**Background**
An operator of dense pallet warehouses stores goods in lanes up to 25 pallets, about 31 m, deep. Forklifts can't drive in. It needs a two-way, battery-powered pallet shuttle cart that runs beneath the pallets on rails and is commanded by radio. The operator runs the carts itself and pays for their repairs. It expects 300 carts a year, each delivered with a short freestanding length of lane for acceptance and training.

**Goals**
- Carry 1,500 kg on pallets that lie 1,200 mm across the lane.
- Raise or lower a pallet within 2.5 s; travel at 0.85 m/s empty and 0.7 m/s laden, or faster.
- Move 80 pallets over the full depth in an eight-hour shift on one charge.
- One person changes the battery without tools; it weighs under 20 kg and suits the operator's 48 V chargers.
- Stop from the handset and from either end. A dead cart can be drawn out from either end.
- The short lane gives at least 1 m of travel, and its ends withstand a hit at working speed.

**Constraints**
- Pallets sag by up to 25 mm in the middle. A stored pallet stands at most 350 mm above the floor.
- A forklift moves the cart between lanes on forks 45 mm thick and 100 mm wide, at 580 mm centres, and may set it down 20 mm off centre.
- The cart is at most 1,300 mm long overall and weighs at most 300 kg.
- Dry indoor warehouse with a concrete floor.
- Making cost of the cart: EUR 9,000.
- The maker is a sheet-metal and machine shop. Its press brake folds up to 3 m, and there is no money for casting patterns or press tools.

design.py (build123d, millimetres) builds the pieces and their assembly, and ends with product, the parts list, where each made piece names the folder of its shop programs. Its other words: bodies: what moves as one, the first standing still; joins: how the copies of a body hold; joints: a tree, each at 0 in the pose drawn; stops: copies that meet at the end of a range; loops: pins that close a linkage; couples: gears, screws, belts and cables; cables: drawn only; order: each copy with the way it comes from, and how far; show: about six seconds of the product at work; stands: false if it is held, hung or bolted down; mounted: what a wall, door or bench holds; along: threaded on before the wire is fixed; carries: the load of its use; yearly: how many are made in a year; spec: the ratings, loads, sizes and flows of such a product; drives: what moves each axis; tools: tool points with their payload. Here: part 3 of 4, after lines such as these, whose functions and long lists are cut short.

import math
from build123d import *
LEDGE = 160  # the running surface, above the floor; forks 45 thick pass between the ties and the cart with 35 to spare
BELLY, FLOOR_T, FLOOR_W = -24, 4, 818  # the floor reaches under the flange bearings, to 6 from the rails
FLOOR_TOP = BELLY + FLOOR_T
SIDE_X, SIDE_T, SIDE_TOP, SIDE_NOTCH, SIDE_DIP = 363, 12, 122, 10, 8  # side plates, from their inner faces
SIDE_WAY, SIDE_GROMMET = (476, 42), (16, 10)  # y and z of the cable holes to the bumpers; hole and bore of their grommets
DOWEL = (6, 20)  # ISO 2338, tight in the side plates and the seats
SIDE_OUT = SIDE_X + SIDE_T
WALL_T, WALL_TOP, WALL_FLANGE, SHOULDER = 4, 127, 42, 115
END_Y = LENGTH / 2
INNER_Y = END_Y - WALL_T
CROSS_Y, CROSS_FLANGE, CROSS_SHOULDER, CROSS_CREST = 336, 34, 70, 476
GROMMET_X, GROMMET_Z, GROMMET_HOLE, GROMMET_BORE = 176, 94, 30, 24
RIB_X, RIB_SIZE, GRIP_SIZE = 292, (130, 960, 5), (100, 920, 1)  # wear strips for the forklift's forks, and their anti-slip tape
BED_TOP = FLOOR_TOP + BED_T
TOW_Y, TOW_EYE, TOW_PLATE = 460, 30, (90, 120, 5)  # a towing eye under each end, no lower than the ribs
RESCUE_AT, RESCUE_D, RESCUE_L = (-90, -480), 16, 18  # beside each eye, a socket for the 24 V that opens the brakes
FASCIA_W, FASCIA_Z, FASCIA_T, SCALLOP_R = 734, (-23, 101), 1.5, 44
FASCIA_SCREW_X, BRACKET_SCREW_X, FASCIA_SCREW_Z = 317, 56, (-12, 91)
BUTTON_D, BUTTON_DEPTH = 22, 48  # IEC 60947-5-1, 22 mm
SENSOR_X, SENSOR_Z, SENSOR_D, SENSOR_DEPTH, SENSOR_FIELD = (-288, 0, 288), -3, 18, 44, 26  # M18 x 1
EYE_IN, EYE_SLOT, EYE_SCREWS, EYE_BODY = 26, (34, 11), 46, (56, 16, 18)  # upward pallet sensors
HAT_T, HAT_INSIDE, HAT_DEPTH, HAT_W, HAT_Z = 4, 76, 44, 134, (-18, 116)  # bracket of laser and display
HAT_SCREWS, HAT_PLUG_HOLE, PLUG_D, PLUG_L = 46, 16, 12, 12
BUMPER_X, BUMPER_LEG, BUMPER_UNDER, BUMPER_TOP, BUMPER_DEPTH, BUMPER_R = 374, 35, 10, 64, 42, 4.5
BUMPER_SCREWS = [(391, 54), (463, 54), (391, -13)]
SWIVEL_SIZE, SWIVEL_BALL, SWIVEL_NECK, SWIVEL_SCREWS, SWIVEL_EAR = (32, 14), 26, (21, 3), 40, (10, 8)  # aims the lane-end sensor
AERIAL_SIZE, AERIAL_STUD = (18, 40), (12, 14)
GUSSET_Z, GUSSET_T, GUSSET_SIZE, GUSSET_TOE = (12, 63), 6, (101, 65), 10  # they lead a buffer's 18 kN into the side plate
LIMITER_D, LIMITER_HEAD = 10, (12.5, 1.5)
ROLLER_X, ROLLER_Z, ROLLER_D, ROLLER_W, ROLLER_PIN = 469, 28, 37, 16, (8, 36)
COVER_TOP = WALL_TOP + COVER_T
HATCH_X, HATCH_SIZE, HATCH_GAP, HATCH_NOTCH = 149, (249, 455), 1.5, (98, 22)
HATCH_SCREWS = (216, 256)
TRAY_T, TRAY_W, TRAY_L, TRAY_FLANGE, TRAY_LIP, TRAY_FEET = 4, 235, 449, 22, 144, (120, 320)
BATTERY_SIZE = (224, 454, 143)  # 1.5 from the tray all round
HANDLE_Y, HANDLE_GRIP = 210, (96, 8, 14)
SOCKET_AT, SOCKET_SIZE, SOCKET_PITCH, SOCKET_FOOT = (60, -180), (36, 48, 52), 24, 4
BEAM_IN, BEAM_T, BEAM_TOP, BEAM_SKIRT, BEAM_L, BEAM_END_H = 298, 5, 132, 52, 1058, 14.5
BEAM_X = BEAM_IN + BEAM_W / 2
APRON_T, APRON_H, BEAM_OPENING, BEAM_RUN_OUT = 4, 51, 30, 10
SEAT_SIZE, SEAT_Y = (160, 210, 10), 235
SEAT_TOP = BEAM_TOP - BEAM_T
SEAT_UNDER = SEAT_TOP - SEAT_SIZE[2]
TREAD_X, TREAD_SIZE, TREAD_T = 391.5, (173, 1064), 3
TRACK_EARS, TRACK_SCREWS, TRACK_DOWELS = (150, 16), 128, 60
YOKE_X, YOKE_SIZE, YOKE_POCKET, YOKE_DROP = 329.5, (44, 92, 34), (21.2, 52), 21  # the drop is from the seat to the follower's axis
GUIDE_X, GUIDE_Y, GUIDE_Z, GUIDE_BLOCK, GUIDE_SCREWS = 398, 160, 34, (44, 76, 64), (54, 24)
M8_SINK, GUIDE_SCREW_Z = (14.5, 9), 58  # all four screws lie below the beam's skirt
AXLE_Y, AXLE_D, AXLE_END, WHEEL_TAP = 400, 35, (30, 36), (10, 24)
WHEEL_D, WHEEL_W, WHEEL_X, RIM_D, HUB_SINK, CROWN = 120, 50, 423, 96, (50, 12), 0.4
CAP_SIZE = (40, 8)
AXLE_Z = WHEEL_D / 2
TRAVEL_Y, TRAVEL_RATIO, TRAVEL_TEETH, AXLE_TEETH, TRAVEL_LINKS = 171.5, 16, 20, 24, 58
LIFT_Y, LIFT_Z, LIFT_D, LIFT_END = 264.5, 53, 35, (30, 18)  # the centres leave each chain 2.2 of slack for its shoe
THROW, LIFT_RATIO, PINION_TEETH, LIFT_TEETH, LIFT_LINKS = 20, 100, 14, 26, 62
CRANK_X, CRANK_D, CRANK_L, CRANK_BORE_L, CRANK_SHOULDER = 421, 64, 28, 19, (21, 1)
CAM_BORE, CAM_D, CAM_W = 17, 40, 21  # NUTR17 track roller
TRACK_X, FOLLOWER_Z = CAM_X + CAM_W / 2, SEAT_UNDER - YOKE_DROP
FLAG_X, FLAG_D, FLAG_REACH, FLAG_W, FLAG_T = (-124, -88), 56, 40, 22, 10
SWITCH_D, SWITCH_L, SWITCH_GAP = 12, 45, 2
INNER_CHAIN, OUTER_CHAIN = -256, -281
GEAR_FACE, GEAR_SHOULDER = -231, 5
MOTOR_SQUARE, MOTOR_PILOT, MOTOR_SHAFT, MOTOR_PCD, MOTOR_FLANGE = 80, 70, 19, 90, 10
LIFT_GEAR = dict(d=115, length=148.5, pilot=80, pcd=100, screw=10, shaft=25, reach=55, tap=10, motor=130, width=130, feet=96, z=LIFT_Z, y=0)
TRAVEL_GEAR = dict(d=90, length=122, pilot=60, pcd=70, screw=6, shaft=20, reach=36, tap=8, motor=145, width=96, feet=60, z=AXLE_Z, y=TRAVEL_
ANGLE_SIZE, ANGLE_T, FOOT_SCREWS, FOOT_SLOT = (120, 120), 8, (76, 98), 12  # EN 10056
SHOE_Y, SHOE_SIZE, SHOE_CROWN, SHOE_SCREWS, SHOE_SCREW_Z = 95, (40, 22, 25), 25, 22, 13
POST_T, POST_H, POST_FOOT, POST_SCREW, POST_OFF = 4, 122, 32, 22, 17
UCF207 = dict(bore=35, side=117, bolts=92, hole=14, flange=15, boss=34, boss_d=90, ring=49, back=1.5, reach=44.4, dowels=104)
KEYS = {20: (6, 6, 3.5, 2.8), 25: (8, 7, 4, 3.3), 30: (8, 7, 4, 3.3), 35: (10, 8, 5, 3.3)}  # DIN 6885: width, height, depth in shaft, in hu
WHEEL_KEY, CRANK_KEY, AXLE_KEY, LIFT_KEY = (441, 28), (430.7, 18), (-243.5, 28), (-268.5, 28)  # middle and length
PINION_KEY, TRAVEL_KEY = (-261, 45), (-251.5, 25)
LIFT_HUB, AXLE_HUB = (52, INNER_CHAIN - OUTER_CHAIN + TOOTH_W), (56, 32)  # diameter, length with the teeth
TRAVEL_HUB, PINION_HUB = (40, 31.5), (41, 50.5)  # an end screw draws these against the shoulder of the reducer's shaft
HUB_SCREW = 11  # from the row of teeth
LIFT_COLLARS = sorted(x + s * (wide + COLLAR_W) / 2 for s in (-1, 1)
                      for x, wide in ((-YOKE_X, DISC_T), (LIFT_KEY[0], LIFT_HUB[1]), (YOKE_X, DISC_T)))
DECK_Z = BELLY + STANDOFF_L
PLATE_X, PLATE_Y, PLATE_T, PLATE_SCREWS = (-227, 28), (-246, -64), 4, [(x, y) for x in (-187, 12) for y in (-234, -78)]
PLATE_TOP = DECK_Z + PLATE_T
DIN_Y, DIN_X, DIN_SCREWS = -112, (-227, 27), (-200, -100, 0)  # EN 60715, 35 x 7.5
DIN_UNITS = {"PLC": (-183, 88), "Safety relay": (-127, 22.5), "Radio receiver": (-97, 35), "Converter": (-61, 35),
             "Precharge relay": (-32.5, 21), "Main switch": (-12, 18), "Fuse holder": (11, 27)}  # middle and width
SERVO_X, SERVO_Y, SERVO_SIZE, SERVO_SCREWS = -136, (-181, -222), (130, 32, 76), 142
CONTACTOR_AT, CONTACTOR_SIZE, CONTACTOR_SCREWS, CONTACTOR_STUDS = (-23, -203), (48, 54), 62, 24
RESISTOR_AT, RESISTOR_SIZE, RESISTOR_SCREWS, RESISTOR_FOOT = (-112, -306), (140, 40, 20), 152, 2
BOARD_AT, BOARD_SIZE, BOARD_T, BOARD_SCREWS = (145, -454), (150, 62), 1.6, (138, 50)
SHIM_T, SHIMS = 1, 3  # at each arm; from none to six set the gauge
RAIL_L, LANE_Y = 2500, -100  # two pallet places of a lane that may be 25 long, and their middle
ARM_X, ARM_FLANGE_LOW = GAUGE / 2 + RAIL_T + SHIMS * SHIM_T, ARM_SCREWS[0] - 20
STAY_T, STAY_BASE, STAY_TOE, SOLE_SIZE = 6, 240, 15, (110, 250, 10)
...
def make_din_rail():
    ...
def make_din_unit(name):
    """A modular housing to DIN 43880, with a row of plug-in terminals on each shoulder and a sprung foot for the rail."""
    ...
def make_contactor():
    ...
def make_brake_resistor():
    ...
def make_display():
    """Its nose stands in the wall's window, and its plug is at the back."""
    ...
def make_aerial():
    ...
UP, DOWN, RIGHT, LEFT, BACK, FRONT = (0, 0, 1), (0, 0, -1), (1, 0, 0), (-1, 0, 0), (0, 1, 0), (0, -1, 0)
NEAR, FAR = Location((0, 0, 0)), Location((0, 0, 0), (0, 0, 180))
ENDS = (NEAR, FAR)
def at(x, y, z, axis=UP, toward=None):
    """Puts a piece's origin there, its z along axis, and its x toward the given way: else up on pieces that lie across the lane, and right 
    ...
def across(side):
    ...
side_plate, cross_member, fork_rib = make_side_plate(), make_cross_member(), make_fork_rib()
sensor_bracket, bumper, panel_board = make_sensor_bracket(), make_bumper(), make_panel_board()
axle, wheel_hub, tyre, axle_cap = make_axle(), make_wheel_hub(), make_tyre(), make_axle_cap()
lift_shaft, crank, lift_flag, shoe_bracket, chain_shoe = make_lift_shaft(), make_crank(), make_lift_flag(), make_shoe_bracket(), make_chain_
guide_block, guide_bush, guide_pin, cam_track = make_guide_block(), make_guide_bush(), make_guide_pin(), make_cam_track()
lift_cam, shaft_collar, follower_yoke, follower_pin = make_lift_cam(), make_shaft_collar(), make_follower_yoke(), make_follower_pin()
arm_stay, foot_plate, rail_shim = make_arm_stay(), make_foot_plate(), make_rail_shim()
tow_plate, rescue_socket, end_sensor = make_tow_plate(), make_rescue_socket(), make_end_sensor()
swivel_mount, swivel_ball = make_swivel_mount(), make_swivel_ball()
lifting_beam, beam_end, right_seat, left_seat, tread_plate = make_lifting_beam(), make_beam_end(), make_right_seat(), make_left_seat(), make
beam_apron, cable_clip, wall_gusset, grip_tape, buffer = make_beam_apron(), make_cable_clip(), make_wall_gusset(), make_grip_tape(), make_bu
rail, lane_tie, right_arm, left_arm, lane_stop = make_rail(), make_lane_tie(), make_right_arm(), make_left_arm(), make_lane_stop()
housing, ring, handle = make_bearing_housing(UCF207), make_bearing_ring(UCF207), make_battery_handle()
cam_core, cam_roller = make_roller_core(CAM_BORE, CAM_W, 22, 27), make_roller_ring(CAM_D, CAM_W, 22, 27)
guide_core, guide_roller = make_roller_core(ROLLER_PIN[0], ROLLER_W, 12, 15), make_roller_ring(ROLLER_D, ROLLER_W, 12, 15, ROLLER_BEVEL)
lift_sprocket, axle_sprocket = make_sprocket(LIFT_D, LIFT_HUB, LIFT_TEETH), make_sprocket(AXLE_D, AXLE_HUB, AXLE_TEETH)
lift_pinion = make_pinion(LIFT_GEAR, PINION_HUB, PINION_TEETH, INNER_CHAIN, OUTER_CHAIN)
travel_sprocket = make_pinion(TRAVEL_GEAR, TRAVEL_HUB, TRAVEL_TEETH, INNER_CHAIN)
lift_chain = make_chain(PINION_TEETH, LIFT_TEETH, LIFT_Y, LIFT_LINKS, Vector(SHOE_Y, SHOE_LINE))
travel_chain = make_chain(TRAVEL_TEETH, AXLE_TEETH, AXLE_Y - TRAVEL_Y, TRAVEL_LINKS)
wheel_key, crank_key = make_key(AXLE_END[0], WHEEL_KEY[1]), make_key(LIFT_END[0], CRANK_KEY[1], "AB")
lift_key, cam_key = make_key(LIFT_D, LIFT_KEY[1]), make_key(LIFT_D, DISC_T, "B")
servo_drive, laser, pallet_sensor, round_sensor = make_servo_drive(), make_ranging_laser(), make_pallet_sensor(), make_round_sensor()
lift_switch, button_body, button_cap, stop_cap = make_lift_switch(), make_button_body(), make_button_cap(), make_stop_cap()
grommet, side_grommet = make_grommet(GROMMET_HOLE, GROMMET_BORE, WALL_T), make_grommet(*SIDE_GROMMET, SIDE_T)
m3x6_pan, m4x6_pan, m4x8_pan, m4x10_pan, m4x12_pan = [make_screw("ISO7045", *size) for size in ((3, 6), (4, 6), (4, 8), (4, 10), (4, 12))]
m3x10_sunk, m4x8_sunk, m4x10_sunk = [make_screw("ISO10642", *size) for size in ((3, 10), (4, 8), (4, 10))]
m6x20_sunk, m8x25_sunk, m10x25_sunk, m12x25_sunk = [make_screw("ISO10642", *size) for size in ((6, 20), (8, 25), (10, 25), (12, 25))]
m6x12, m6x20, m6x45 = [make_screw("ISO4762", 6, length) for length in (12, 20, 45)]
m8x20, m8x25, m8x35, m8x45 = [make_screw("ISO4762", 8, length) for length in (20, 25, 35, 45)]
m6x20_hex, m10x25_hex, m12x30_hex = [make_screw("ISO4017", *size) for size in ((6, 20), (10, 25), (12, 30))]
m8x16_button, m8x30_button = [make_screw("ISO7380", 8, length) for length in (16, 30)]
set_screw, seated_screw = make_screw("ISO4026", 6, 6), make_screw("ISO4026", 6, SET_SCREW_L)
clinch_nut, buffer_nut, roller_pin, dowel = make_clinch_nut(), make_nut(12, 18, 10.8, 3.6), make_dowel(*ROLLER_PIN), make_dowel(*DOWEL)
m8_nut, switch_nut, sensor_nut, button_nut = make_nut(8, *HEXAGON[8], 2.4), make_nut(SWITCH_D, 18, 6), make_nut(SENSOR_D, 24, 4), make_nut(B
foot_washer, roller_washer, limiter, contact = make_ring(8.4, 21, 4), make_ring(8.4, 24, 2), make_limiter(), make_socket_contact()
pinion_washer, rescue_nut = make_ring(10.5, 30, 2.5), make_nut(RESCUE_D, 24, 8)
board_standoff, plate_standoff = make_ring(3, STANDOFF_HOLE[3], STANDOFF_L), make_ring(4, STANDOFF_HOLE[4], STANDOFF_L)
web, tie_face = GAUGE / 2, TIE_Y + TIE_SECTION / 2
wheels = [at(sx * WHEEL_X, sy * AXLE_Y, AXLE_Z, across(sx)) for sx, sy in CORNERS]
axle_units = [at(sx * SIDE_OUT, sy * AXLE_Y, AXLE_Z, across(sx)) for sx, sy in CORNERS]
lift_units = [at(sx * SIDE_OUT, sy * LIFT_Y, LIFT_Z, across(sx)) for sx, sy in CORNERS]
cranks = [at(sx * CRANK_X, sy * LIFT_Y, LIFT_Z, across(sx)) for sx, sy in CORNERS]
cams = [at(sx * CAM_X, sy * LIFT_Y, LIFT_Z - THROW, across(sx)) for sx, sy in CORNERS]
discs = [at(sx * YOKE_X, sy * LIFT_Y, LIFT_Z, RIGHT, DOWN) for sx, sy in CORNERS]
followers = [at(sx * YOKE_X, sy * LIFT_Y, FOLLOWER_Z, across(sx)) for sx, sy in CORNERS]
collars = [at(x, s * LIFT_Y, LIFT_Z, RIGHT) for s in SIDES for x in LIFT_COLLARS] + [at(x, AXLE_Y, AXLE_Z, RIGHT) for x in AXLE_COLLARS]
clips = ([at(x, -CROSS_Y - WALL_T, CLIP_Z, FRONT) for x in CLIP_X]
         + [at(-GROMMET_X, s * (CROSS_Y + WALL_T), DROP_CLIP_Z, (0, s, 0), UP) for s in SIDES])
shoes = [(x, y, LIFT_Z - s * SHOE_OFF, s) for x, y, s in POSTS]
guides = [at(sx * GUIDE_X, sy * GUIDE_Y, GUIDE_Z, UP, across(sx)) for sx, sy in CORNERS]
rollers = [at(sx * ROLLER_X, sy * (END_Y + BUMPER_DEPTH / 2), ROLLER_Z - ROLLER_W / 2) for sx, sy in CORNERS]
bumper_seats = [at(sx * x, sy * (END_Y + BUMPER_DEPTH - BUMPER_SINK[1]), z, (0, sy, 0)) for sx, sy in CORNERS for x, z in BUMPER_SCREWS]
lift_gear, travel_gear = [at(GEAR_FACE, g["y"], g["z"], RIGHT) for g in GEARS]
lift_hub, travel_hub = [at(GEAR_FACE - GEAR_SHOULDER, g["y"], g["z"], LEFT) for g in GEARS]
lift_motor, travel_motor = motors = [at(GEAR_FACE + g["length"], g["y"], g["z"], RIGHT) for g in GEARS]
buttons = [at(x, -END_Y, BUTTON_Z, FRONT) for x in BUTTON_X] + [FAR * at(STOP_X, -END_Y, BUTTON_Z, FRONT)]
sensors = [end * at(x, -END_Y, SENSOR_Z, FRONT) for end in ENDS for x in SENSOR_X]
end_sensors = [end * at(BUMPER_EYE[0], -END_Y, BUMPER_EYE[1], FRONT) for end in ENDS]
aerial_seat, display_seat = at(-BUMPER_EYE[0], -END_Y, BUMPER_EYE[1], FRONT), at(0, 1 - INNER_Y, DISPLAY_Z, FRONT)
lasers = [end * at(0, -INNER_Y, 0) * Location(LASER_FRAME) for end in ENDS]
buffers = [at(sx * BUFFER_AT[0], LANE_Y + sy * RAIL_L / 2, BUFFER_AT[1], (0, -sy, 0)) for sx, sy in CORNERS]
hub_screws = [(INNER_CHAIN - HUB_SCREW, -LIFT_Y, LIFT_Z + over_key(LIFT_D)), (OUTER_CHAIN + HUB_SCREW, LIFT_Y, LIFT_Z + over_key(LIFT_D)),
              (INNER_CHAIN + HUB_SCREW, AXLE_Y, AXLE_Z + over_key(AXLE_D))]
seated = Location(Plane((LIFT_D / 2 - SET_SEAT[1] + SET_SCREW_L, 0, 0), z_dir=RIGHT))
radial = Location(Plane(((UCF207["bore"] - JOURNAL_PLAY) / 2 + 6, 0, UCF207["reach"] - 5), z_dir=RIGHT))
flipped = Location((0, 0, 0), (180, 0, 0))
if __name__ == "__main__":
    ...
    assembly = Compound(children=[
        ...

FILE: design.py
        *[at(sx * STAY_X, LANE_Y + sy * tie_face, 0, across(sy), (0, sy, 0)) * arm_stay for sx, sy in CORNERS],  # Arm stay
        *[at(sx * STAY_X, LANE_Y + sy * tie_face, -LEDGE, UP, across(sy)) * foot_plate for sx, sy in CORNERS],  # Foot plate
        *[at(sx * (ARM_X - (n + 0.5) * SHIM_T), LANE_Y + sy * (tie_face + BOLT_BACK), 0, RIGHT, BACK) * rail_shim
          for sx, sy in CORNERS for n in range(SHIMS)],  # Rail shim
        *[at(sx * web, LANE_Y + sy * (RAIL_L + STOP_T) / 2, 0, (0, -sx, 0), across(sx)) * lane_stop for sx, sy in CORNERS],  # Lane stop
        *[place * buffer for place in buffers],  # Buffer
        *[place * Pos(0, 0, -STOP_T) * flipped * buffer_nut for place in buffers],  # Buffer nut
        *[at(s * web, LANE_Y + y, z, across(-s)) * m8x30_button for s in SIDES for y, z in ARM_BOLTS],  # Rail bolt
        *[at(s * (STAY_X + STAY_T / 2), LANE_Y + y, z, across(s)) * m8_nut for s in SIDES for y, z in ARM_BOLTS],  # Rail nut
        at(0, 0, BELLY) * make_floor_pan(),  # Floor pan-1
        *[at(s * SIDE_X, 0, 0, across(s), (0, s, 0)) * side_plate for s in SIDES],  # Side plate
        at(0, -END_Y, 0) * make_near_wall(),  # Near wall-1
        FAR * at(0, -END_Y, 0) * make_far_wall(),  # Far wall-1
        *[at(sx * SIDE_OUT, sy * INNER_Y, z + GUSSET_T / 2, (0, 0, -sx * sy), across(sx)) * wall_gusset for sx, sy in CORNERS for z in GUSSET_Z],  # Wall gusset
        *[at(0, s * CROSS_Y, 0, UP, across(s)) * cross_member for s in SIDES],  # Cross member
        at(0, 0, FLOOR_TOP) * make_drive_bed(),  # Drive bed-1
        *[at(s * RIB_X, 0, BELLY - RIB_SIZE[2]) * fork_rib for s in SIDES],  # Fork rib
        *[at(s * RIB_X, 0, BELLY - RIB_SIZE[2]) * grip_tape for s in SIDES],  # Grip tape
        *[at(x, y, BELLY - TOW_PLATE[2]) * tow_plate for x, y in TOW_EYES],  # Tow plate
        *[at(x, y, BELLY) * rescue_socket for x, y in RESCUE_SOCKETS],  # Rescue socket
        *[at(x, y, FLOOR_TOP) * rescue_nut for x, y in RESCUE_SOCKETS],  # Rescue nut
        *[at(x, y, BELLY) * board_standoff for x, y in BOARD_STUDS],  # Board standoff
        *[at(x, y, BELLY) * plate_standoff for x, y in PLATE_SCREWS],  # Plate standoff
        *[at(sx * x, sy * INNER_Y, z, (0, -sy, 0)) * clinch_nut for sx, sy in CORNERS for x, z in BUMPER_SCREWS],  # Clinch nut
        *[at(-GROMMET_X, s * (CROSS_Y + WALL_T / 2), GROMMET_Z, (0, s, 0)) * grommet for s in SIDES],  # Grommet
        *[at(sx * (SIDE_X + SIDE_T / 2), sy * SIDE_WAY[0], SIDE_WAY[1], across(sx)) * side_grommet for sx, sy in CORNERS],  # Side grommet
        *[place * cable_clip for place in clips],  # Cable clip
        *[place * Pos(0, s * UCF207["dowels"] / 2, -SIDE_T) * dowel for place in axle_units + lift_units for s in SIDES],  # Bearing dowel
        *[place * housing for place in axle_units],  # Axle bearing housing
        *[place * ring for place in axle_units],  # Axle bearing ring
        *[place * Pos(x, y, UCF207["flange"]) * m12x30_hex for place in axle_units for x, y in grid(UCF207["bolts"], UCF207["bolts"])],  # Axle bearing bolt
        *[place * radial * set_screw for place in axle_units],  # Axle set screw
        *[at(0, s * AXLE_Y, AXLE_Z, RIGHT) * axle for s in SIDES],  # Axle
        *[at(sx * WHEEL_KEY[0], sy * AXLE_Y, AXLE_Z, RIGHT) * wheel_key for sx, sy in CORNERS],  # Wheel key
        *[place * wheel_hub for place in wheels],  # Wheel hub
        *[place * tyre for place in wheels],  # Tyre
        *[place * Pos(0, 0, WHEEL_W - HUB_SINK[1]) * axle_cap for place in wheels],  # Axle cap
        *[place * Pos(0, 0, WHEEL_W - HUB_SINK[1] + CAP_SIZE[1]) * m10x25_hex for place in wheels],  # Wheel bolt
        at(AXLE_KEY[0], AXLE_Y, AXLE_Z, RIGHT) * make_key(AXLE_D, AXLE_KEY[1]),  # Axle key-1
        at(INNER_CHAIN, AXLE_Y, AXLE_Z, RIGHT) * axle_sprocket,  # Axle sprocket-1
        *[place * housing for place in lift_units],  # Lift bearing housing
        *[place * ring for place in lift_units],  # Lift bearing ring
        *[place * Pos(x, y, UCF207["flange"]) * m12x30_hex for place in lift_units for x, y in grid(UCF207["bolts"], UCF207["bolts"])],  # Lift bearing bolt
        *[place * radial * set_screw for place in lift_units],  # Lift set screw
        *[at(0, s * LIFT_Y, LIFT_Z, RIGHT) * lift_shaft for s in SIDES],  # Lift shaft
        *[at(LIFT_KEY[0], s * LIFT_Y, LIFT_Z, RIGHT) * lift_key for s in SIDES],  # Lift key
        *[at(x, s * LIFT_Y, LIFT_Z, across(s)) * lift_sprocket for x, s in zip((INNER_CHAIN, OUTER_CHAIN), SIDES)],  # Lift sprocket
        *[at(x, LIFT_Y, LIFT_Z, way) * lift_flag for x, way in zip(FLAG_X, (LEFT, RIGHT))],  # Lift flag
        *[at(x, LIFT_Y, LIFT_Z, RIGHT) * seated * seated_screw for x in FLAG_X],  # Flag set screw
        *[place * lift_cam for place in discs],  # Lift cam
        *[place * cam_key for place in discs],  # Cam key
        *[place * shaft_collar for place in collars],  # Shaft collar
        *[place * seated * seated_screw for place in collars],  # Collar set screw
        *[at(x, LIFT_Y + FLAG_REACH + SWITCH_GAP, LIFT_Z, FRONT) * lift_switch for x in FLAG_X],  # Lift switch
        *[at(x, y, LIFT_Z, way) * switch_nut for y, way in ((CROSS_Y, FRONT), (CROSS_Y + WALL_T, BACK)) for x in FLAG_X],  # Switch nut
        *[at(sx * CRANK_KEY[0], sy * LIFT_Y, LIFT_Z, across(sx)) * crank_key for sx, sy in CORNERS],  # Crank key
        *[place * crank for place in cranks],  # Crank
        *[place * Pos(0, 0, CRANK_L) * m8x25_sunk for place in cranks],  # Crank screw
        *[place * cam_core for place in cams],  # Cam roller core
        *[place * cam_roller for place in cams],  # Cam roller
        *[place * Pos(0, 0, CAM_W) * roller_washer for place in cams],  # Roller washer
        *[place * Pos(0, 0, CAM_W + 2) * m8x16_button for place in cams],  # Roller screw
        *[place * guide_block for place in guides],  # Guide block
        *[place * Pos(0, 0, GUIDE_BLOCK[2]) * guide_bush for place in guides],  # Guide bush

        *[at(sx * (SIDE_OUT + GUIDE_BLOCK[0] - M8_SINK[1]), y, z, across(sx)) * m8x45
          for sx, sy in CORNERS for y, z in grid(*GUIDE_SCREWS, (sy * GUIDE_Y, GUIDE_SCREW_Z))],  # Guide screw
        *[at(s * BEAM_X, 0, BEAM_TOP, UP, across(s)) * lifting_beam for s in SIDES],  # Lifting beam
        *[at(sx * BEAM_X, sy * (BEAM_L + BEAM_T) / 2, BEAM_TOP, FRONT) * beam_end for sx, sy in CORNERS],  # Beam end
        *[at(sx * BEAM_X, sy * (BEAM_L - APRON_T) / 2, SEAT_TOP, FRONT) * beam_apron for sx, sy in CORNERS],  # Beam apron
        *[at(s * BEAM_X, s * SEAT_Y, SEAT_TOP, UP, across(s)) * right_seat for s in SIDES],  # Right seat
        *[at(s * BEAM_X, -s * SEAT_Y, SEAT_TOP, UP, across(s)) * left_seat for s in SIDES],  # Left seat
        *[at(sx * GUIDE_X, sy * GUIDE_Y, SEAT_UNDER) * guide_pin for sx, sy in CORNERS],  # Guide pin
        *[at(sx * GUIDE_X, sy * GUIDE_Y, SEAT_TOP) * m12x25_sunk for sx, sy in CORNERS],  # Pin screw
        *[at(sx * TRACK_X, sy * LIFT_Y, LIFT_Z - THROW, RIGHT, BACK) * cam_track for sx, sy in CORNERS],  # Cam track
        *[at(sx * x, sy * y, SEAT_UNDER - TRACK_EARS[1], DOWN) * m8x25 for sx, sy in CORNERS for x, y in TRACK_SCREWS_AT],  # Track screw
        *[at(sx * x, sy * y, SEAT_TOP - DOWEL[1]) * dowel for sx, sy in CORNERS for x, y in TRACK_DOWELS_AT],  # Track dowel
        *[at(sx * YOKE_X, sy * LIFT_Y, SEAT_UNDER, UP, across(sx)) * follower_yoke for sx, sy in CORNERS],  # Follower yoke
        *[at(sx * x, sy * y, SEAT_UNDER - YOKE_SIZE[2] + M8_SINK[1], DOWN) * m8x35 for sx, sy in CORNERS for x, y in YOKE_SCREWS_AT],  # Yoke screw
        *[at(sx * x, sy * y, SEAT_TOP - DOWEL[1]) * dowel for sx, sy in CORNERS for x, y in YOKE_DOWELS_AT],  # Yoke dowel
        *[place * Pos(0, 0, -YOKE_SIZE[0] / 2) * follower_pin for place in followers],  # Follower pin
        *[place * Pos(0, 0, -CAM_W / 2) * cam_core for place in followers],  # Follower core
        *[place * Pos(0, 0, -CAM_W / 2) * cam_roller for place in followers],  # Follower roller
        *[place * Pos(0, 0, YOKE_SIZE[0] / 2) * roller_washer for place in followers],  # Follower washer
        *[place * Pos(0, 0, YOKE_SIZE[0] / 2 + 2) * m8x16_button for place in followers],  # Follower screw
        *[at(s * TREAD_X, 0, BEAM_TOP) * tread_plate for s in SIDES],  # Tread plate
        *[at(s * TREAD_X + x, y, BEAM_TOP + TREAD_T) * m4x8_sunk for s in SIDES for x, y in TREAD_SCREWS],  # Tread screw
        at(GEAR_FACE, LIFT_GEAR["y"], BED_TOP, UP, LEFT) * make_lift_bracket(),  # Lift bracket-1
        lift_gear * make_reducer_housing(LIFT_GEAR),  # Lift reducer-1
        lift_gear * make_reducer_output(LIFT_GEAR, PINION_KEY),  # Lift reducer output-1
        lift_gear * make_reducer_input(LIFT_GEAR),  # Lift reducer input-1
        *[lift_gear * Pos(x, y, -ANGLE_T) * flipped * m10x25_sunk for x, y in bolt_square(LIFT_GEAR["pcd"])],  # Lift reducer screw
        lift_motor * make_motor_case(LIFT_GEAR),  # Lift motor-1
        lift_motor * make_motor_rotor(LIFT_GEAR),  # Lift rotor-1
        at(PINION_KEY[0], LIFT_GEAR["y"], LIFT_Z, RIGHT) * make_key(LIFT_GEAR["shaft"], PINION_KEY[1]),  # Pinion key-1
        lift_hub * lift_pinion,  # Lift pinion-1
        lift_hub * Pos(0, 0, PINION_HUB[1]) * pinion_washer,  # Pinion washer-1
        lift_hub * Pos(0, 0, PINION_HUB[1] + 2.5) * m10x25_hex,  # Pinion screw-1
        *[at(x, 0, LIFT_Z, RIGHT, (0, s, 0)) * lift_chain for x, s in zip((INNER_CHAIN, OUTER_CHAIN), SIDES)],  # Lift chain
        at(GEAR_FACE, TRAVEL_Y, BED_TOP, UP, LEFT) * make_travel_bracket(),  # Travel bracket-1
        travel_gear * make_reducer_housing(TRAVEL_GEAR),  # Travel reducer-1
        travel_gear * make_reducer_output(TRAVEL_GEAR, TRAVEL_KEY),  # Travel reducer output-1
        travel_gear * make_reducer_input(TRAVEL_GEAR),  # Travel reducer input-1
        *[travel_gear * Pos(x, y, -ANGLE_T) * flipped * m6x20_sunk for x, y in bolt_square(TRAVEL_GEAR["pcd"])],  # Travel reducer screw
        travel_motor * make_motor_case(TRAVEL_GEAR),  # Travel motor-1
        travel_motor * make_motor_rotor(TRAVEL_GEAR),  # Travel rotor-1
        at(TRAVEL_KEY[0], TRAVEL_Y, AXLE_Z, RIGHT) * make_key(TRAVEL_GEAR["shaft"], TRAVEL_KEY[1]),  # Travel key-1
        travel_hub * travel_sprocket,  # Travel sprocket-1
        travel_hub * Pos(0, 0, TRAVEL_HUB[1]) * roller_washer,  # Travel washer-1
        travel_hub * Pos(0, 0, TRAVEL_HUB[1] + 2) * m8x16_button,  # Travel screw-1
        at(INNER_CHAIN, TRAVEL_Y, AXLE_Z, LEFT, BACK) * travel_chain,  # Travel chain-1
        *[place * Pos(x, y, MOTOR_FLANGE) * m6x20 for place in motors for x, y in bolt_square(MOTOR_PCD)],  # Motor screw
        *[at(*place) * set_screw for place in hub_screws],  # Sprocket set screw
        *[at(x, y, BED_TOP + ANGLE_T) * foot_washer for x, y in BED_TAPS[8]],  # Foot washer
        *[at(x, y, BED_TOP + ANGLE_T + 4) * m8x20 for x, y in BED_TAPS[8]],  # Foot screw
        *[at(x, y, BED_TOP, UP, across(way)) * shoe_bracket for x, y, way in POSTS],  # Shoe bracket
        *[at(x, y, BED_TOP + POST_T) * m6x12 for x, y in BED_TAPS[6]],  # Shoe bracket screw
        *[at(x, y, z, across(-way), BACK) * chain_shoe for x, y, z, way in shoes],  # Chain shoe
        *[at(x + way * POST_T, y + s * SHOE_SCREWS / 2, z - way * SHOE_SCREW_Z, across(way)) * m6x20_hex for x, y, z, way in shoes for s in SIDES],  # Shoe screw
        *[at(0, sy * (END_Y + BUMPER_DEPTH / 2), 0, (0, -sx, 0), across(sx)) * bumper for sx, sy in CORNERS],  # Bumper
        *[place * limiter for place in bumper_seats],  # Bumper sleeve
        *[place * Pos(0, 0, LIMITER_HEAD[1]) * m6x45 for place in bumper_seats],  # Bumper screw
        *[place * guide_core for place in rollers],  # Guide roller core
        *[place * guide_roller for place in rollers],  # Guide roller
        *[at(sx * ROLLER_X, sy * (END_Y + BUMPER_DEPTH / 2), BUMPER_UNDER) * roller_pin for sx, sy in CORNERS],  # Roller pin
        at(0, -END_Y, 0, FRONT) * make_near_fascia(),  # Near fascia-1
        FAR * at(0, -END_Y, 0, FRONT) * make_far_fascia(),  # Far fascia-1
        *[end * at(s * FASCIA_SCREW_X, -END_Y - FASCIA_T, z, FRONT) * m4x6_pan for end in ENDS for s in SIDES for z in FASCIA_SCREW_Z],  # Fascia screw
        *[end * at(s * BRACKET_SCREW_X, -END_Y - FASCIA_T, z, FRONT) * m4x10_pan for end in ENDS for s in SIDES for z in FASCIA_SCREW_Z],  # Bracket screw
        *[end * at(0, -INNER_Y, 0) * sensor_bracket for end in ENDS],  # Sensor bracket
        *[place * laser for place in lasers],  # Ranging laser
        display_seat * make_display(),  # Display-1
        *[place * Location(Plane((x - HAT_T, y, z), z_dir=LEFT)) * m4x10_pan for place in lasers for x, y, z in LASER_TAPS],  # Laser screw
        *[display_seat * Pos(s * HAT_SCREWS / 2, 0, 1 - HAT_DEPTH - HAT_T) * flipped * m4x10_pan for s in SIDES],  # Window screw
        *[place * round_sensor for place in sensors],  # Round sensor
        *[place * Pos(0, 0, -WALL_T) * flipped * sensor_nut for place in sensors],  # Sensor nut
        *[place * end_sensor for place in end_sensors],  # End sensor
        *[place * Pos(0, 0, -WALL_T) * swivel_mount for place in end_sensors],  # Swivel mount
        *[place * Pos(0, 0, -WALL_T - SWIVEL_SIZE[1] / 2) * swivel_ball for place in end_sensors],  # Swivel ball
        *[place * Pos(0, 0, -WALL_T - SWIVEL_SIZE[1] - SWIVEL_NECK[1]) * flipped * sensor_nut for place in end_sensors],  # Swivel nut
        *[place * Pos(s * SWIVEL_SCREWS / 2, 0) * m4x10_sunk for place in end_sensors for s in SIDES],  # Swivel screw
        aerial_seat * make_aerial(),  # Aerial-1
        aerial_seat * Pos(0, 0, -WALL_T) * flipped * switch_nut,  # Aerial nut-1
        *[buttons[i] * button_body for i in (0, 2, 3)],  # Button
        *[buttons[i] * button_body for i in (1, 4)],  # Stop button
        *[buttons[i] * button_cap for i in (0, 3)],  # Green cap
        *[buttons[i] * stop_cap for i in (1, 4)],  # Red cap
        buttons[2] * button_cap,  # Yellow cap-1
        *[place * Pos(0, 0, -WALL_T) * flipped * button_nut for place in buttons],  # Button nut
        *[at(x, y, WALL_TOP - WALL_T) * pallet_sensor for x, y in EYES],  # Pallet sensor
        *[at(x + s * EYE_SCREWS / 2, y, WALL_TOP) * m3x10_sunk for x, y in EYES for s in SIDES],  # Pallet sensor screw
        *[end * at(*BOARD_AT, DECK_Z) * panel_board for end in ENDS],  # Panel board
        *[at(x, y, DECK_Z + BOARD_T) * m3x6_pan for x, y in BOARD_STUDS],  # Board screw
        at(0, 0, DECK_Z) * make_electrical_plate(),  # Electrical plate-1
        *[at(x, y, PLATE_TOP) * m4x10_sunk for x, y in PLATE_SCREWS],  # Plate screw
        at(sum(DIN_X) / 2, DIN_Y, PLATE_TOP) * make_din_rail(),  # DIN rail-1
        *[at(x, DIN_Y, PLATE_TOP + 1) * m4x6_pan for x in DIN_SCREWS],  # DIN screw
        at(DIN_UNITS["PLC"][0], DIN_Y, PLATE_TOP) * make_din_unit("PLC"),  # PLC-1
        at(DIN_UNITS["Safety relay"][0], DIN_Y, PLATE_TOP) * make_din_unit("Safety relay"),  # Safety relay-1
        at(DIN_UNITS["Radio receiver"][0], DIN_Y, PLATE_TOP) * make_din_unit("Radio receiver"),  # Radio receiver-1
        at(DIN_UNITS["Converter"][0], DIN_Y, PLATE_TOP) * make_din_unit("Converter"),  # Converter-1
        at(DIN_UNITS["Precharge relay"][0], DIN_Y, PLATE_TOP) * make_din_unit("Precharge relay"),  # Precharge relay-1
        at(DIN_UNITS["Main switch"][0], DIN_Y, PLATE_TOP) * make_din_unit("Main switch"),  # Main switch-1
        at(DIN_UNITS["Fuse holder"][0], DIN_Y, PLATE_TOP) * make_din_unit("Fuse holder"),  # Fuse holder-1
        *[at(SERVO_X, y, PLATE_TOP) * servo_drive for y in SERVO_Y],  # Servo drive
        at(*CONTACTOR_AT, PLATE_TOP) * make_contactor(),  # Contactor-1
        *[at(x, y, PLATE_TOP + 3) * m4x8_pan for x, y in SERVO_FEET + CONTACTOR_FEET],  # Unit screw
        at(*RESISTOR_AT, FLOOR_TOP) * make_brake_resistor(),  # Brake resistor-1
        *[at(x, y, FLOOR_TOP + RESISTOR_FOOT) * m4x6_pan for x, y in RESISTOR_FEET],  # Resistor screw
        at(HATCH_X, 0, FLOOR_TOP) * make_battery_tray(),  # Battery tray-1
        *[at(x, y, FLOOR_TOP + TRAY_T) * m4x8_sunk for x, y in TRAY_FOOT_SCREWS],  # Tray screw
        at(*SOCKET_AT, FLOOR_TOP + TRAY_T) * make_battery_socket(),  # Battery socket-1
        *[at(SOCKET_AT[0], SOCKET_AT[1] + s * SOCKET_PITCH / 2, FLOOR_TOP + TRAY_T + SOCKET_SIZE[2]) * contact for s in SIDES],  # Socket contact
        *[at(x, y, FLOOR_TOP + TRAY_T + SOCKET_FOOT) * m4x12_pan for x, y in SOCKET_SCREWS],  # Socket screw
        at(HATCH_X, 0, FLOOR_TOP + TRAY_T) * make_battery(),  # Battery-1
        *[at(HATCH_X, s * HANDLE_Y, FLOOR_TOP + TRAY_T + HANDLE_FOOT) * handle for s in SIDES],  # Battery handle
        at(HATCH_X, 0, COVER_TOP) * make_hatch(),  # Hatch-1
        *[at(x, y, COVER_TOP) * m4x8_sunk for x, y in grid(*HATCH_SCREWS, (HATCH_X, 0))],  # Hatch screw
        at(0, 0, COVER_TOP) * make_cover(),  # Cover-1
        *[at(x, y, COVER_TOP) * m4x8_sunk for x, y in COVER_SCREWS],  # Cover screw
    ])


# ---------------------------------------------------------------- pieces
GREY, BLUE_GREY, ORANGE, ZINC, BLACK_STEEL = "#c4c5ca paint", "#71879c paint", "#e2561b paint", "zinc steel", "blackened steel"
S235, S355, C45, CRMO = "mild steel S235", "structural steel S355", "steel C45", "alloy steel 42CrMo4"
MADE = {
    "Rail": (S355, ZINC), "Lane tie": (S235, ORANGE), "Right arm": (S235, ORANGE), "Left arm": (S235, ORANGE),
    "Lane stop": (S355, ZINC), "Floor pan": (S235, GREY), "Side plate": (S355, GREY), "Near wall": (S235, GREY), "Far wall": (S235, GREY),
    "Wall gusset": (S235, GREY), "Cross member": (S235, GREY), "Drive bed": (S235, GREY), "Fork rib": (S235, GREY),
    "Axle": (CRMO, "steel"), "Axle cap": (S355, ZINC),
    "Lift shaft": (CRMO, "steel"), "Lift flag": (S235, ZINC), "Crank": (CRMO, BLACK_STEEL),
    "Guide block": (C45, BLACK_STEEL), "Lifting beam": (S235, GREY), "Beam end": (S235, GREY),
    "Beam apron": (S235, GREY), "Right seat": (S355, GREY), "Left seat": (S355, GREY), "Guide pin": (C45, "steel"), "Cam track": ("wear steel 450 HB", BLACK_STEEL),
    "Lift bracket": (S355, ZINC), "Travel bracket": (S355, ZINC), "Shoe bracket": (S235, ZINC),
    "Chain shoe": ("acetal (POM)", "white plastic"), "Bumper": ("acetal (POM)", "black plastic"), "Near fascia": ("steel DC01", BLUE_GREY),
    "Far fascia": ("steel DC01", BLUE_GREY), "Sensor bracket": (S235, ZINC), "Panel board": ("FR4", "green plastic"),
    "Electrical plate": (S235, ZINC), "Battery tray": (S235, GREY), "Hatch": ("steel DC01", GREY), "Cover": ("steel DC01", GREY),
    "Lift cam": ("wear steel 450 HB", BLACK_STEEL), "Shaft collar": (S355, BLACK_STEEL), "Follower yoke": (C45, BLACK_STEEL), "Follower pin": (C45, BLACK_STEEL),
    "Tow plate": (S235, GREY), "Arm stay": (S235, ORANGE), "Foot plate": (S235, ORANGE), "Rail shim": ("galvanised steel DX51D", ZINC)}
STANDARD = {
    "ISO7380 M8x30": ["Rail bolt"], "ISO7040 M8": ["Rail nut"], "ISO7040 M12": ["Buffer nut"], "STANDOFF M3x12": ["Board standoff"],
    "STANDOFF M4x12": ["Plate standoff"], "CLINCH M6": ["Clinch nut"], "ISO4017 M10x25": ["Wheel bolt", "Pinion screw"],
    "ISO4017 M12x30": ["Axle bearing bolt", "Lift bearing bolt"], "ISO2338 6x20": ["Bearing dowel", "Track dowel", "Yoke dowel"],
    "ISO4026 M6x6": ["Axle set screw", "Lift set screw", "Sprocket set screw"], "ISO4026 M6x8": ["Flag set screw", "Collar set screw"],
    "ISO4035 M12x1": ["Switch nut", "Aerial nut"], "ISO4035 M16x1.5": ["Rescue nut"], "ISO10642 M8x25": ["Crank screw"],
    "ISO7380 M8x16": ["Roller screw", "Follower screw", "Travel screw"], "ISO4762 M8x45": ["Guide screw"], "ISO4762 M8x35": ["Yoke screw"],
    "ISO4762 M8x25": ["Track screw"], "ISO10642 M12x25": ["Pin screw"], "ISO10642 M10x25": ["Lift reducer screw"], "ISO10642 M6x20": ["Travel reducer screw"],
    "ISO10642 M4x8": ["Tread screw", "Tray screw", "Hatch screw", "Cover screw"], "ISO10642 M4x10": ["Plate screw", "Swivel screw"],
    "ISO4762 M6x20": ["Motor screw"], "ISO4017 M6x20": ["Shoe screw"], "ISO4762 M8x20": ["Foot screw"],
    "ISO4762 M6x12": ["Shoe bracket screw"], "ISO4762 M6x45": ["Bumper screw"], "ISO7045 M4x12": ["Socket screw"],
    "ISO7045 M4x10": ["Bracket screw", "Laser screw", "Window screw"], "ISO7045 M4x8": ["Unit screw"], "ISO10642 M3x10": ["Pallet sensor screw"],
    "ISO7045 M3x6": ["Board screw"], "ISO7045 M4x6": ["DIN screw", "Fascia screw", "Resistor screw"]}


def thread(d, start, end, pitch=None, male=False):
    return {"male": male, "d": d, "pitch": pitch or PITCH[d], "from": list(start), "to": list(end)}


def bought(name, grams, finish="steel", material="steel", threads=()):
    return {"bought": name, "grams": grams, "finish": finish, "material": material, "threads": list(threads)}


def hub_thread(bore, hub):
    return [thread(6, (hub[0] / 2, 0, HUB_SCREW), (bore / 2 + KEYS[bore][3], 0, HUB_SCREW))]


def reducer_threads(gear):
    return ([thread(gear["screw"], (x, y, 0), (x, y, 20)) for x, y in bolt_square(gear["pcd"])]
            + [thread(6, (x, y, gear["length"]), (x, y, gear["length"] - 14)) for x, y in bolt_square(MOTOR_PCD)])


def shaft_thread(gear):
    return [thread(gear["tap"], (0, 0, -gear["reach"]), (0, 0, 2.5 * gear["tap"] - gear["reach"]))]


LIFT_REDUCER = "planetary gearbox, size 120, two stages, 100:1, 210 N m, with clamp hub"
TRAVEL_REDUCER = "planetary gearbox, size 90, two stages, 16:1, 120 N m, with clamp hub"
LIFT_MOTOR = "servo motor 48 V 750 W 3000 rpm 2.4 N m, with 24 V spring brake and encoder"
TRAVEL_MOTOR = "servo motor 48 V 1000 W 3000 rpm 3.2 N m, with 24 V spring brake and encoder"
BEARING = "flange ball bearing unit UCF207, sealed, with two 6.2 mm dowel holes"
WHEEL = "drive wheel 120 x 50, cast polyurethane 92 Shore A on a steel centre, 600 kg at 4 km/h, bore 30 with keyway"
BATTERY = "lithium iron phosphate battery pack 48 V 30 Ah, with protection board, thermistor and pull-up handles"
STOP_BUTTON = "emergency stop button 22 mm, with 40 mm mushroom head, latching, with two positively opening break contacts"
CAM_ROLLER, GUIDE_ROLLER = "track roller bearing NUTR17, sealed", "polyurethane guide roller 8 x 37 x 16 on a sealed ball bearing"
SWIVEL = "ball-swivel mount for an M18 sensor, 5 degrees each way, with a lock"
BUTTON, BATTERY_SOCKET = "lit push button 22 mm 24 V, flush", "blind-mate battery socket, two poles, 120 A, keyed, 2 mm float"
# The plastic housings have their threads in brass inserts
WINDOW_THREADS = [thread(4, (s * HAT_SCREWS / 2, 0, 1 - HAT_DEPTH), (s * HAT_SCREWS / 2, 0, 9 - HAT_DEPTH)) for s in SIDES]
LASER_THREADS = [thread(4, (x, y, z), (x + 8, y, z)) for x, y, z in LASER_TAPS]
RING_THREAD = [thread(6, (UCF207["ring"] / 2, 0, UCF207["reach"] - 5), (UCF207["bore"] / 2, 0, UCF207["reach"] - 5))]
SENSOR_THREAD = [thread(SENSOR_D, (0, 0, 0), (0, 0, 6 - SENSOR_DEPTH), 1, True)]
BUTTON_THREAD = [thread(BUTTON_D, (0, 0, 0), (0, 0, -20), 1, True)]
BOUGHT = {
    "Grommet": bought("cable grommet 30 x 24 for 4 mm sheet", 4, "black rubber", "rubber"),
    "Side grommet": bought("cable grommet 16 x 10 for 12 mm plate", 3, "black rubber", "rubber"),
    "Cable clip": bought("push-mount cable clip 22 mm for 4 mm sheet", 3, "black plastic", "PA6"),
    "Grip tape": bought("self-adhesive anti-slip tape 100 x 1", 110, "black rubber", "rubber"),
    "Buffer": bought("cellular polyurethane buffer 70 x 100 with M12 stud, 290 J, 18 kN", 350, "#b98a4a plastic", "polyurethane foam",
                     [thread(BUFFER_STUD[0], (0, 0, 0), (0, 0, -BUFFER_STUD[1]), male=True)]),
    "Guide bush": bought("oil-impregnated sintered bronze flanged bush ISO 2795, 25 x 32 x 32", 75, "bronze", "sintered bronze"),
    "Tread plate": bought("five-bar tread plate EN 1386, 3 mm, cut to 173 x 1064 and countersunk", 1580, "aluminium", "aluminium 5754"),
    "Wheel hub": bought(WHEEL, 2440, BLACK_STEEL), "Tyre": bought(WHEEL, 245, "#b5651d plastic", "polyurethane rubber"),
    **{f"{name} bearing housing": bought(BEARING, 1200, "#2f5d4a paint", "cast iron") for name in ("Axle", "Lift")},
    **{f"{name} bearing ring": bought(BEARING, 330, threads=RING_THREAD) for name in ("Axle", "Lift")},
    "Wheel key": bought("parallel key DIN 6885 A 8 x 7 x 28", 12), "Crank key": bought("parallel key DIN 6885 AB 8 x 7 x 18", 7),
    "Axle key": bought("parallel key DIN 6885 A 10 x 8 x 28", 16), "Lift key": bought("parallel key DIN 6885 A 10 x 8 x 28", 16),
    "Pinion key": bought("parallel key DIN 6885 A 8 x 7 x 45", 19), "Travel key": bought("parallel key DIN 6885 A 6 x 6 x 25", 7),
    "Cam key": bought("parallel key DIN 6885 B 10 x 8 x 20", 13), "Bumper sleeve": bought("headed compression limiter M6, 10 x 34", 12, ZINC),
    **{f"{name} washer": bought("washer DIN 9021 M8", 6, ZINC) for name in ("Roller", "Follower", "Travel")},
    "Foot washer": bought("washer DIN 7349 M8", 9, ZINC), "Pinion washer": bought("washer DIN 9021 M10", 12, ZINC),
    # The supplier turns the sprockets' hubs, bores them and cuts their keyways. The lift's tooth counts are even, so its two chains lie alike
    "Axle sprocket": bought("sprocket 08B-1, 24 teeth, hardened, bore 35", 630, BLACK_STEEL, threads=hub_thread(AXLE_D, AXLE_HUB)),
    "Travel sprocket": bought("sprocket 08B-1, 20 teeth, hardened, bore 20", 470, BLACK_STEEL),
    "Lift sprocket": bought("sprocket 08B-1, 26 teeth, hardened, bore 35, keyway in line with a tooth", 600, BLACK_STEEL, threads=hub_thread(LIFT_D, LIFT_HUB)),
    "Lift pinion": bought("double sprocket for two 08B-1 chains, 14 teeth in line, hardened, bore 25, keyway in line with a tooth", 450, BLACK_STEEL),
    "Lift chain": bought("roller chain 08B-1, 62 links with connecting link", 550), "Travel chain": bought("roller chain 08B-1, 58 links with connecting link", 510),
    "Cam roller core": bought(CAM_ROLLER, 33), "Cam roller": bought(CAM_ROLLER, 115),
    "Follower core": bought(CAM_ROLLER, 33), "Follower roller": bought(CAM_ROLLER, 115),
    "Roller pin": bought("knurled pin 8 x 36", 14),  # its lower 8 mm are knurled to 8.3 and bite into the bumper, but are drawn plain
    "Guide roller core": bought(GUIDE_ROLLER, 10), "Guide roller": bought(GUIDE_ROLLER, 25, "black plastic", "polyurethane"),
    "Lift reducer": bought(LIFT_REDUCER, 5200, "aluminium", threads=reducer_threads(LIFT_GEAR)),
    "Lift reducer output": bought(LIFT_REDUCER, 2400, threads=shaft_thread(LIFT_GEAR)), "Lift reducer input": bought(LIFT_REDUCER, 350),
    "Travel reducer": bought(TRAVEL_REDUCER, 3000, "aluminium", threads=reducer_threads(TRAVEL_GEAR)),
    "Travel reducer output": bought(TRAVEL_REDUCER, 1050, threads=shaft_thread(TRAVEL_GEAR)), "Travel reducer input": bought(TRAVEL_REDUCER, 330),
    "Lift motor": bought(LIFT_MOTOR, 2500, "black paint", "aluminium"), "Lift rotor": bought(LIFT_MOTOR, 800),
    "Travel motor": bought(TRAVEL_MOTOR, 2900, "black paint", "aluminium"), "Travel rotor": bought(TRAVEL_MOTOR, 950),
    "Lift switch": bought("inductive proximity sensor M12 x 1, 24 V PNP, 4 mm", 25, "nickel", "brass", [thread(SWITCH_D, (0, 0, 0), (0, 0, -SWITCH_L), 1, True)]),
    "Round sensor": bought("photoelectric proximity sensor M18 x 1, diffuse, 1 m, 24 V PNP", 60, "chrome", "brass", SENSOR_THREAD),
    "End sensor": bought("laser distance sensor M18 x 1, time of flight, 0.03 to 1.5 m, two taught switch points, 24 V PNP", 60, "chrome", "brass", SENSOR_THREAD),
    "Swivel mount": bought(SWIVEL, 40, "nickel", "zinc",
                           [thread(4, (s * SWIVEL_SCREWS / 2, 0, 0), (s * SWIVEL_SCREWS / 2, 0, -SWIVEL_EAR[1])) for s in SIDES]),
    "Swivel ball": bought(SWIVEL, 20, "nickel", "zinc", [thread(SENSOR_D, (0, 0, SWIVEL_SIZE[1] / 2), (0, 0, -SWIVEL_SIZE[1] / 2 - SWIVEL_NECK[1]), 1)]),
    "Rescue socket": bought("panel socket M12, four poles, 24 V 4 A, IP67 unplugged, M16 x 1.5 thread", 20, "nickel", "brass",
                            [thread(RESCUE_D, (0, 0, 0), (0, 0, RESCUE_L), 1.5, True)]),
    "Aerial": bought("stub aerial 433 MHz with M12 x 1 stud and coaxial lead", 35, "black plastic", "ABS",
                     [thread(AERIAL_STUD[0], (0, 0, 0), (0, 0, -AERIAL_STUD[1]), 1, True)]),
    **{f"{name} nut": bought("locknut M18 x 1", 8, "nickel", "brass", [thread(SENSOR_D, (0, 0, 0), (0, 0, 4), 1)]) for name in ("Sensor", "Swivel")},
    "Ranging laser": bought("laser distance sensor 0.03 to 10 m, 24 V 2 W, RS-485", 110, "#5a0f18 plastic", "ABS", LASER_THREADS),
    "Display": bought("panel display module 24 V 1 W, RS-485", 80, "#1d2026 plastic", "ABS", WINDOW_THREADS),
    "Pallet sensor": bought("photoelectric sensor 24 V PNP, diffuse, 300 mm", 25, "black plastic", "ABS",
                            [thread(3, (s * EYE_SCREWS / 2, 0, 0), (s * EYE_SCREWS / 2, 0, -7)) for s in SIDES]),
    "Button": bought(BUTTON, 40, "chrome", "zinc", BUTTON_THREAD), "Stop button": bought(STOP_BUTTON, 45, "chrome", "zinc", BUTTON_THREAD),
    "Green cap": bought(BUTTON, 2, "#0a9a4c plastic", "PC"), "Red cap": bought(STOP_BUTTON, 25, "#c22d34 plastic", "PC"),
    "Yellow cap": bought(BUTTON, 2, "#c4b21c plastic", "PC"),
    "Button nut": bought("locknut M22 x 1", 10, "nickel", "brass", [thread(BUTTON_D, (0, 0, 0), (0, 0, 5), 1)]),
    "DIN rail": bought("DIN rail EN 60715 35 x 7.5", 85, ZINC),
    "PLC": bought("compact PLC 24 V 5 W, 24 inputs, 8 outputs, CAN and RS-485", 380, "#4b5158 plastic", "PC"),
    "Safety relay": bought("safety relay 24 V, two channels, feedback loop, monitored reset, four safety contacts", 180, "#e3c012 plastic", "PC"),
    "Radio receiver": bought("radio receiver 433 MHz 24 V, with aerial socket, two stop contacts, a reset contact and a link signal", 130, "#d9dadc plastic", "PC"),
    "Converter": bought("DC-DC converter 48 V to 24 V 100 W, with input fuse and remote on/off", 230, "#3b6ea5 plastic", "PC"),
    "Precharge relay": bought("precharge relay 48 V with 22 ohm resistor, 24 V control, output to the contactor's coil", 110, "#d9dadc plastic", "PC"),
    "Brake resistor": bought("brake resistor 1.5 ohm 200 W in aluminium case", 250, "aluminium", "aluminium"),
    "Main switch": bought("DC main switch and circuit breaker 60 V 63 A", 120, "white plastic", "PC"),
    "Fuse holder": bought("fuse holder 14 x 51 with fuse 50 A gG, 250 V DC", 130, "#d9dadc plastic", "PC"),
    "Servo drive": bought("servo drive 48 V, 25 A rated, 75 A peak, with CAN, safe torque off, brake chopper, 24 V brake output and release input",
                          550, "#2b2e33 paint", "aluminium"),
    "Contactor": bought("sealed DC contactor 100 A, 24 V coil with suppressor, mirror contact", 200, "black plastic", "PBT"),
    "Battery socket": bought(BATTERY_SOCKET, 130, "#a3241f plastic", "PC"), "Socket contact": bought(BATTERY_SOCKET, 14, "brass", "brass"),

    "Battery": bought(BATTERY, 14800, "#303236 paint",
                      threads=[thread(4, (x, y, BATTERY_SIZE[2]), (x, y, BATTERY_SIZE[2] - 9)) for x, y in grid(*HATCH_SCREWS)]),
    "Battery handle": bought(BATTERY, 130, "black paint")}
PIECES = {**{name: {"folder": name.lower().replace(" ", "_"), "material": material, "finish": finish} for name, (material, finish) in MADE.items()},
          **{name: {"bought": part} for part, names in STANDARD.items() for name in names}, **BOUGHT}


# ---------------------------------------------------------------- order of assembly
def copies(name, *numbers):
    return [f"{name}-{n}" for n in numbers]


def first(name, count):
    return copies(name, *range(1, count + 1))


def batch(name, which, each):
    """The copies, each at a time, that belong to the given corners or ends."""
    return [f"{name}-{(k - 1) * each + n}" for k in which for n in range(1, each + 1)]


def put(names, way=UP, travel=200, **more):
    return {"put": names, "from": way, "travel": travel, **more}


def lead(names, *moves, **more):
    return {"put": names, "path": list(moves), **more}


def group(name, *steps):
    return {"group": name, "steps": [{"put": steps[0]}, *steps[1:]]}


OUT = (0, 0, 220)
SIDE_CORNERS = {-1: (1, 3), 1: (2, 4)}
END_CORNERS = {-1: (1, 2), 1: (3, 4)}
REDUCER_PARTS = ("reducer", "reducer output", "reducer input")
WALLS = ("Near wall-1", "Far wall-1")
HAND = {1: "Right", -1: "Left"}


def bearing_dowels(corners):
    """Those of the axle's and of the lift's bearing at each corner."""
    return batch("Bearing dowel", [k + n for n in (0, 4) for k in corners], 2)


def lane_steps():
    steps = []
    for n, (s, corners) in enumerate(END_CORNERS.items(), 1):
        steps += [group(f"trestle {n}", copies("Lane tie", n), put(copies("Foot plate", *corners), (0, s, 0), 60),
                        put([f"Right arm-{n}", f"Left arm-{n}"], (0, s, 0), 300), put(copies("Arm stay", *corners), (0, s, 0), 300))]
    steps += [{"put": ["@trestle 1"]}, put(["@trestle 2"])]
    for n, s in enumerate(SIDES, 1):
        steps += [group(f"rail {n}", copies("Rail", n), *[put([f"Lane stop-{k}"], (0, end, 0), 40) for k, end in zip(SIDE_CORNERS[s], SIDES)]),
                  put([f"@rail {n}"]), *[lead(batch("Rail shim", SIDE_CORNERS[s], SHIMS)[k::SHIMS], (0, 350, 0), (s * 200, 0, 0)) for k in range(SHIMS)],
                  put(batch("Rail bolt", [n], 4), across(-s), 40), put(batch("Rail nut", [n], 4), across(s), 30)]
    for s, corners in END_CORNERS.items():
        steps += [put(copies("Buffer", *corners), (0, -s, 0), 50), put(copies("Buffer nut", *corners), (0, s, 0), 30)]
    return steps


def tub_steps():
    steps = [put(first("Fork rib", 2) + first("Tow plate", 2), DOWN, 30), put(["Drive bed-1"]), put(first("Side plate", 2)), put(first("Cross member", 2))]
    for s, wall in zip(SIDES, WALLS):
        steps += [group(f"end {s}", [wall], put(batch("Clinch nut", END_CORNERS[s], 3), (0, -s, 0), 20)), put([f"@end {s}"], (0, s, 0), 80)]
    steps += [put(batch("Wall gusset", corners, 2), across(s), 120) for s, corners in SIDE_CORNERS.items()]
    for s, corners in SIDE_CORNERS.items():
        steps += [put(bearing_dowels(corners), across(s), 40), lead(copies("Side grommet", *corners), (-s * 25, 0, 0), OUT)]
    return steps + [put(first("Board standoff", len(BOARD_STUDS)) + first("Plate standoff", 4) + first("Grip tape", 2), DOWN, 30),
                    lead(["Grommet-1"], (0, 20, 0), OUT), lead(["Grommet-2"], (0, -20, 0), OUT), lead(first("Lift switch", 2), (0, -40, 0), OUT),
                    lead(first("Cable clip", 3), (0, -45, 0), OUT), lead(["Cable clip-4"], (0, 45, 0), OUT), put(first("Rescue socket", 2), DOWN, 30),
                    lead(["Rescue nut-1"], (0, 0, 20), (0, 30, 0), OUT), lead(["Rescue nut-2"], (0, 0, 20), (0, -30, 0), OUT),
                    lead(copies("Switch nut", 1, 2), (0, -30, 0), OUT), lead(copies("Switch nut", 3, 4), (0, 40, 0), OUT)]


def shaft_steps():
    steps = []
    for s, corners in SIDE_CORNERS.items():
        for name in ("Axle", "Lift"):
            steps += [*[put([f"{name} bearing housing-{k}", f"{name} bearing ring-{k}"], across(s), 120) for k in corners],
                      put(batch(f"{name} bearing bolt", corners, 4), across(s), 40)]
    # Each shaft is threaded through its hubs and collars, which are then pushed inward to let the keys in
    collars, axle_collars = [batch("Shaft collar", [n], len(LIFT_COLLARS)) for n in (1, 2)], copies("Shaft collar", 13, 14)
    sprockets = first("Lift sprocket", 2) + [row[3] for row in collars]
    left = copies("Lift cam", 1, 3) + [name for row in collars for name in row[:3]] + sprockets
    right = copies("Lift cam", 2, 4) + [name for row in collars for name in row[4:]]
    steps += [put(first("Lift sprocket", 2) + first("Lift cam", 4) + first("Lift flag", 2)), put(collars[0] + collars[1]), put(first("Lift shaft", 2), RIGHT, 950),
              *[lead(copies("Cam key", *SIDE_CORNERS[s]), (0, 0, -8), (0, 30, 0), OUT, aside={name: [-s * 40, 0, 0] for name in hubs})
                for s, hubs in zip(SIDES, (left, right))],
              put(first("Lift key", 2), aside={name: [35, 0, 0] for name in sprockets}),
              put(["Axle sprocket-1"]), put(axle_collars), put(first("Axle", 2), RIGHT, 1000),
              put(["Axle key-1"], aside={name: [35, 0, 0] for name in ("Axle sprocket-1", axle_collars[1])}),
              put(first("Axle set screw", 4) + first("Lift set screw", 4) + first("Flag set screw", 2) + first("Sprocket set screw", 3)
                  + first("Collar set screw", 14)),
              put(first("Wheel key", 4))]
    for s, corners in SIDE_CORNERS.items():
        way = across(s)
        steps += [*[put([f"Wheel hub-{k}", f"Tyre-{k}"], way, 80) for k in corners], put(copies("Axle cap", *corners), way, 40),
                  put(copies("Wheel bolt", *corners), way, 50), lead(copies("Crank key", *corners), (0, 0, 6), (s * 120, 0, 0)),
                  put(copies("Crank", *corners), way, 120), put(copies("Crank screw", *corners), way, 60),
                  *[put([f"Cam roller core-{k}", f"Cam roller-{k}"], way, 80) for k in corners]]
    return steps


def drive_steps():
    steps = []
    for n, (name, hub, sprocket) in enumerate((("Lift", "Pinion", "Lift pinion-1"), ("Travel", "Travel", "Travel sprocket-1")), 1):
        steps += [group(f"{name} drive", [f"{name} bracket-1"], put([f"{name} {part}-1" for part in REDUCER_PARTS], RIGHT, 80),
                        put(first(f"{name} reducer screw", 4), LEFT, 70), lead([f"{hub} key-1"], (0, 0, 6), (-70, 0, 0)), put([sprocket], LEFT, 120),
                        put([f"{hub} washer-1"], LEFT, 90), put([f"{hub} screw-1"], LEFT, 110), put([f"{name} motor-1", f"{name} rotor-1"], RIGHT, 60),
                        put(batch("Motor screw", [n], 4), RIGHT, 160)),
                  lead([f"@{name} drive"], (0, -6 * n, 0), OUT)]
    return steps + [put(first("Foot washer", 8)), put(first("Foot screw", 8)), put(first("Shoe bracket", 2)), put(first("Shoe bracket screw", 4)),
                    *[{"put": [name], "in_place": "opened"} for name in first("Lift chain", 2) + ["Travel chain-1"]],
                    put(["Chain shoe-1"]), lead(["Chain shoe-2"], (0, 0, -2), (-32, 0, 0), OUT),
                    put(copies("Shoe screw", 1, 2), LEFT, 30), put(copies("Shoe screw", 3, 4), RIGHT, 30)]


def panel_steps():
    steps = [lead(first("Panel board", 2), (0, 0, 10), (10, 0, 0), OUT), put(first("Board screw", len(BOARD_STUDS))),
             put(["Aerial-1"], FRONT, 40), lead(["Aerial nut-1"], (0, 20, 0), (-80, 0, 0))]
    buttons = {1: ["Button-1", "Green cap-1"], 2: ["Stop button-1", "Red cap-1"], 3: ["Button-2", "Yellow cap-1"], 4: ["Button-3", "Green cap-2"],
               5: ["Stop button-2", "Red cap-2"]}
    for n, s, wall, places in ((1, -1, "Near", (1, 2, 3, 4)), (2, 1, "Far", (5,))):
        out, inward, corners = (0, s, 0), (0, -s, 0), END_CORNERS[s]
        display = [put(["Display-1"], out, 80), put(first("Window screw", 2), inward, 30)] if wall == "Near" else []
        steps += [lead(batch("Pallet sensor", [n], 2), (0, 0, -6), (0, -s * 40, 0), OUT), put(batch("Pallet sensor screw", [n], 4), UP, 30),
                  group(f"{wall} swivel", [f"Swivel mount-{n}", f"Swivel ball-{n}"], put(copies("End sensor", n), out, 60),
                        put(copies("Swivel nut", n), inward, 40)),
                  lead([f"@{wall} swivel"], (0, -s * 15, 0), (-s * 90, 0, 0)), put(batch("Swivel screw", [n], 2), out, 30),
                  put(batch("Round sensor", [n], 3), out, 60), put(batch("Sensor nut", [n], 3), inward, 50),
                  *[put(buttons[k], out, 70) for k in places], put(copies("Button nut", *places), inward, 55),
                  group(f"{wall} optics", copies("Sensor bracket", n), put(copies("Ranging laser", n), out, 80),
                        put(batch("Laser screw", [n], 2), across(s), 30), *display),
                  lead([f"@{wall} optics"], (0, -s * 48, 0), OUT), put([f"{wall} fascia-1"], out, 40),
                  put(batch("Fascia screw", [n], 4) + batch("Bracket screw", [n], 4), out, 30)]
        for k, (sx, _) in zip(corners, CORNERS):
            steps += [group(f"corner {k}", [f"Bumper-{k}"], put([f"Guide roller core-{k}", f"Guide roller-{k}"], across(sx), 50),
                            put([f"Roller pin-{k}"], DOWN, 80)),
                      put([f"@corner {k}"], out, 60)]
        steps += [put(batch("Bumper sleeve", corners, 3), out, 60), put(batch("Bumper screw", corners, 3), out, 70)]
    return steps
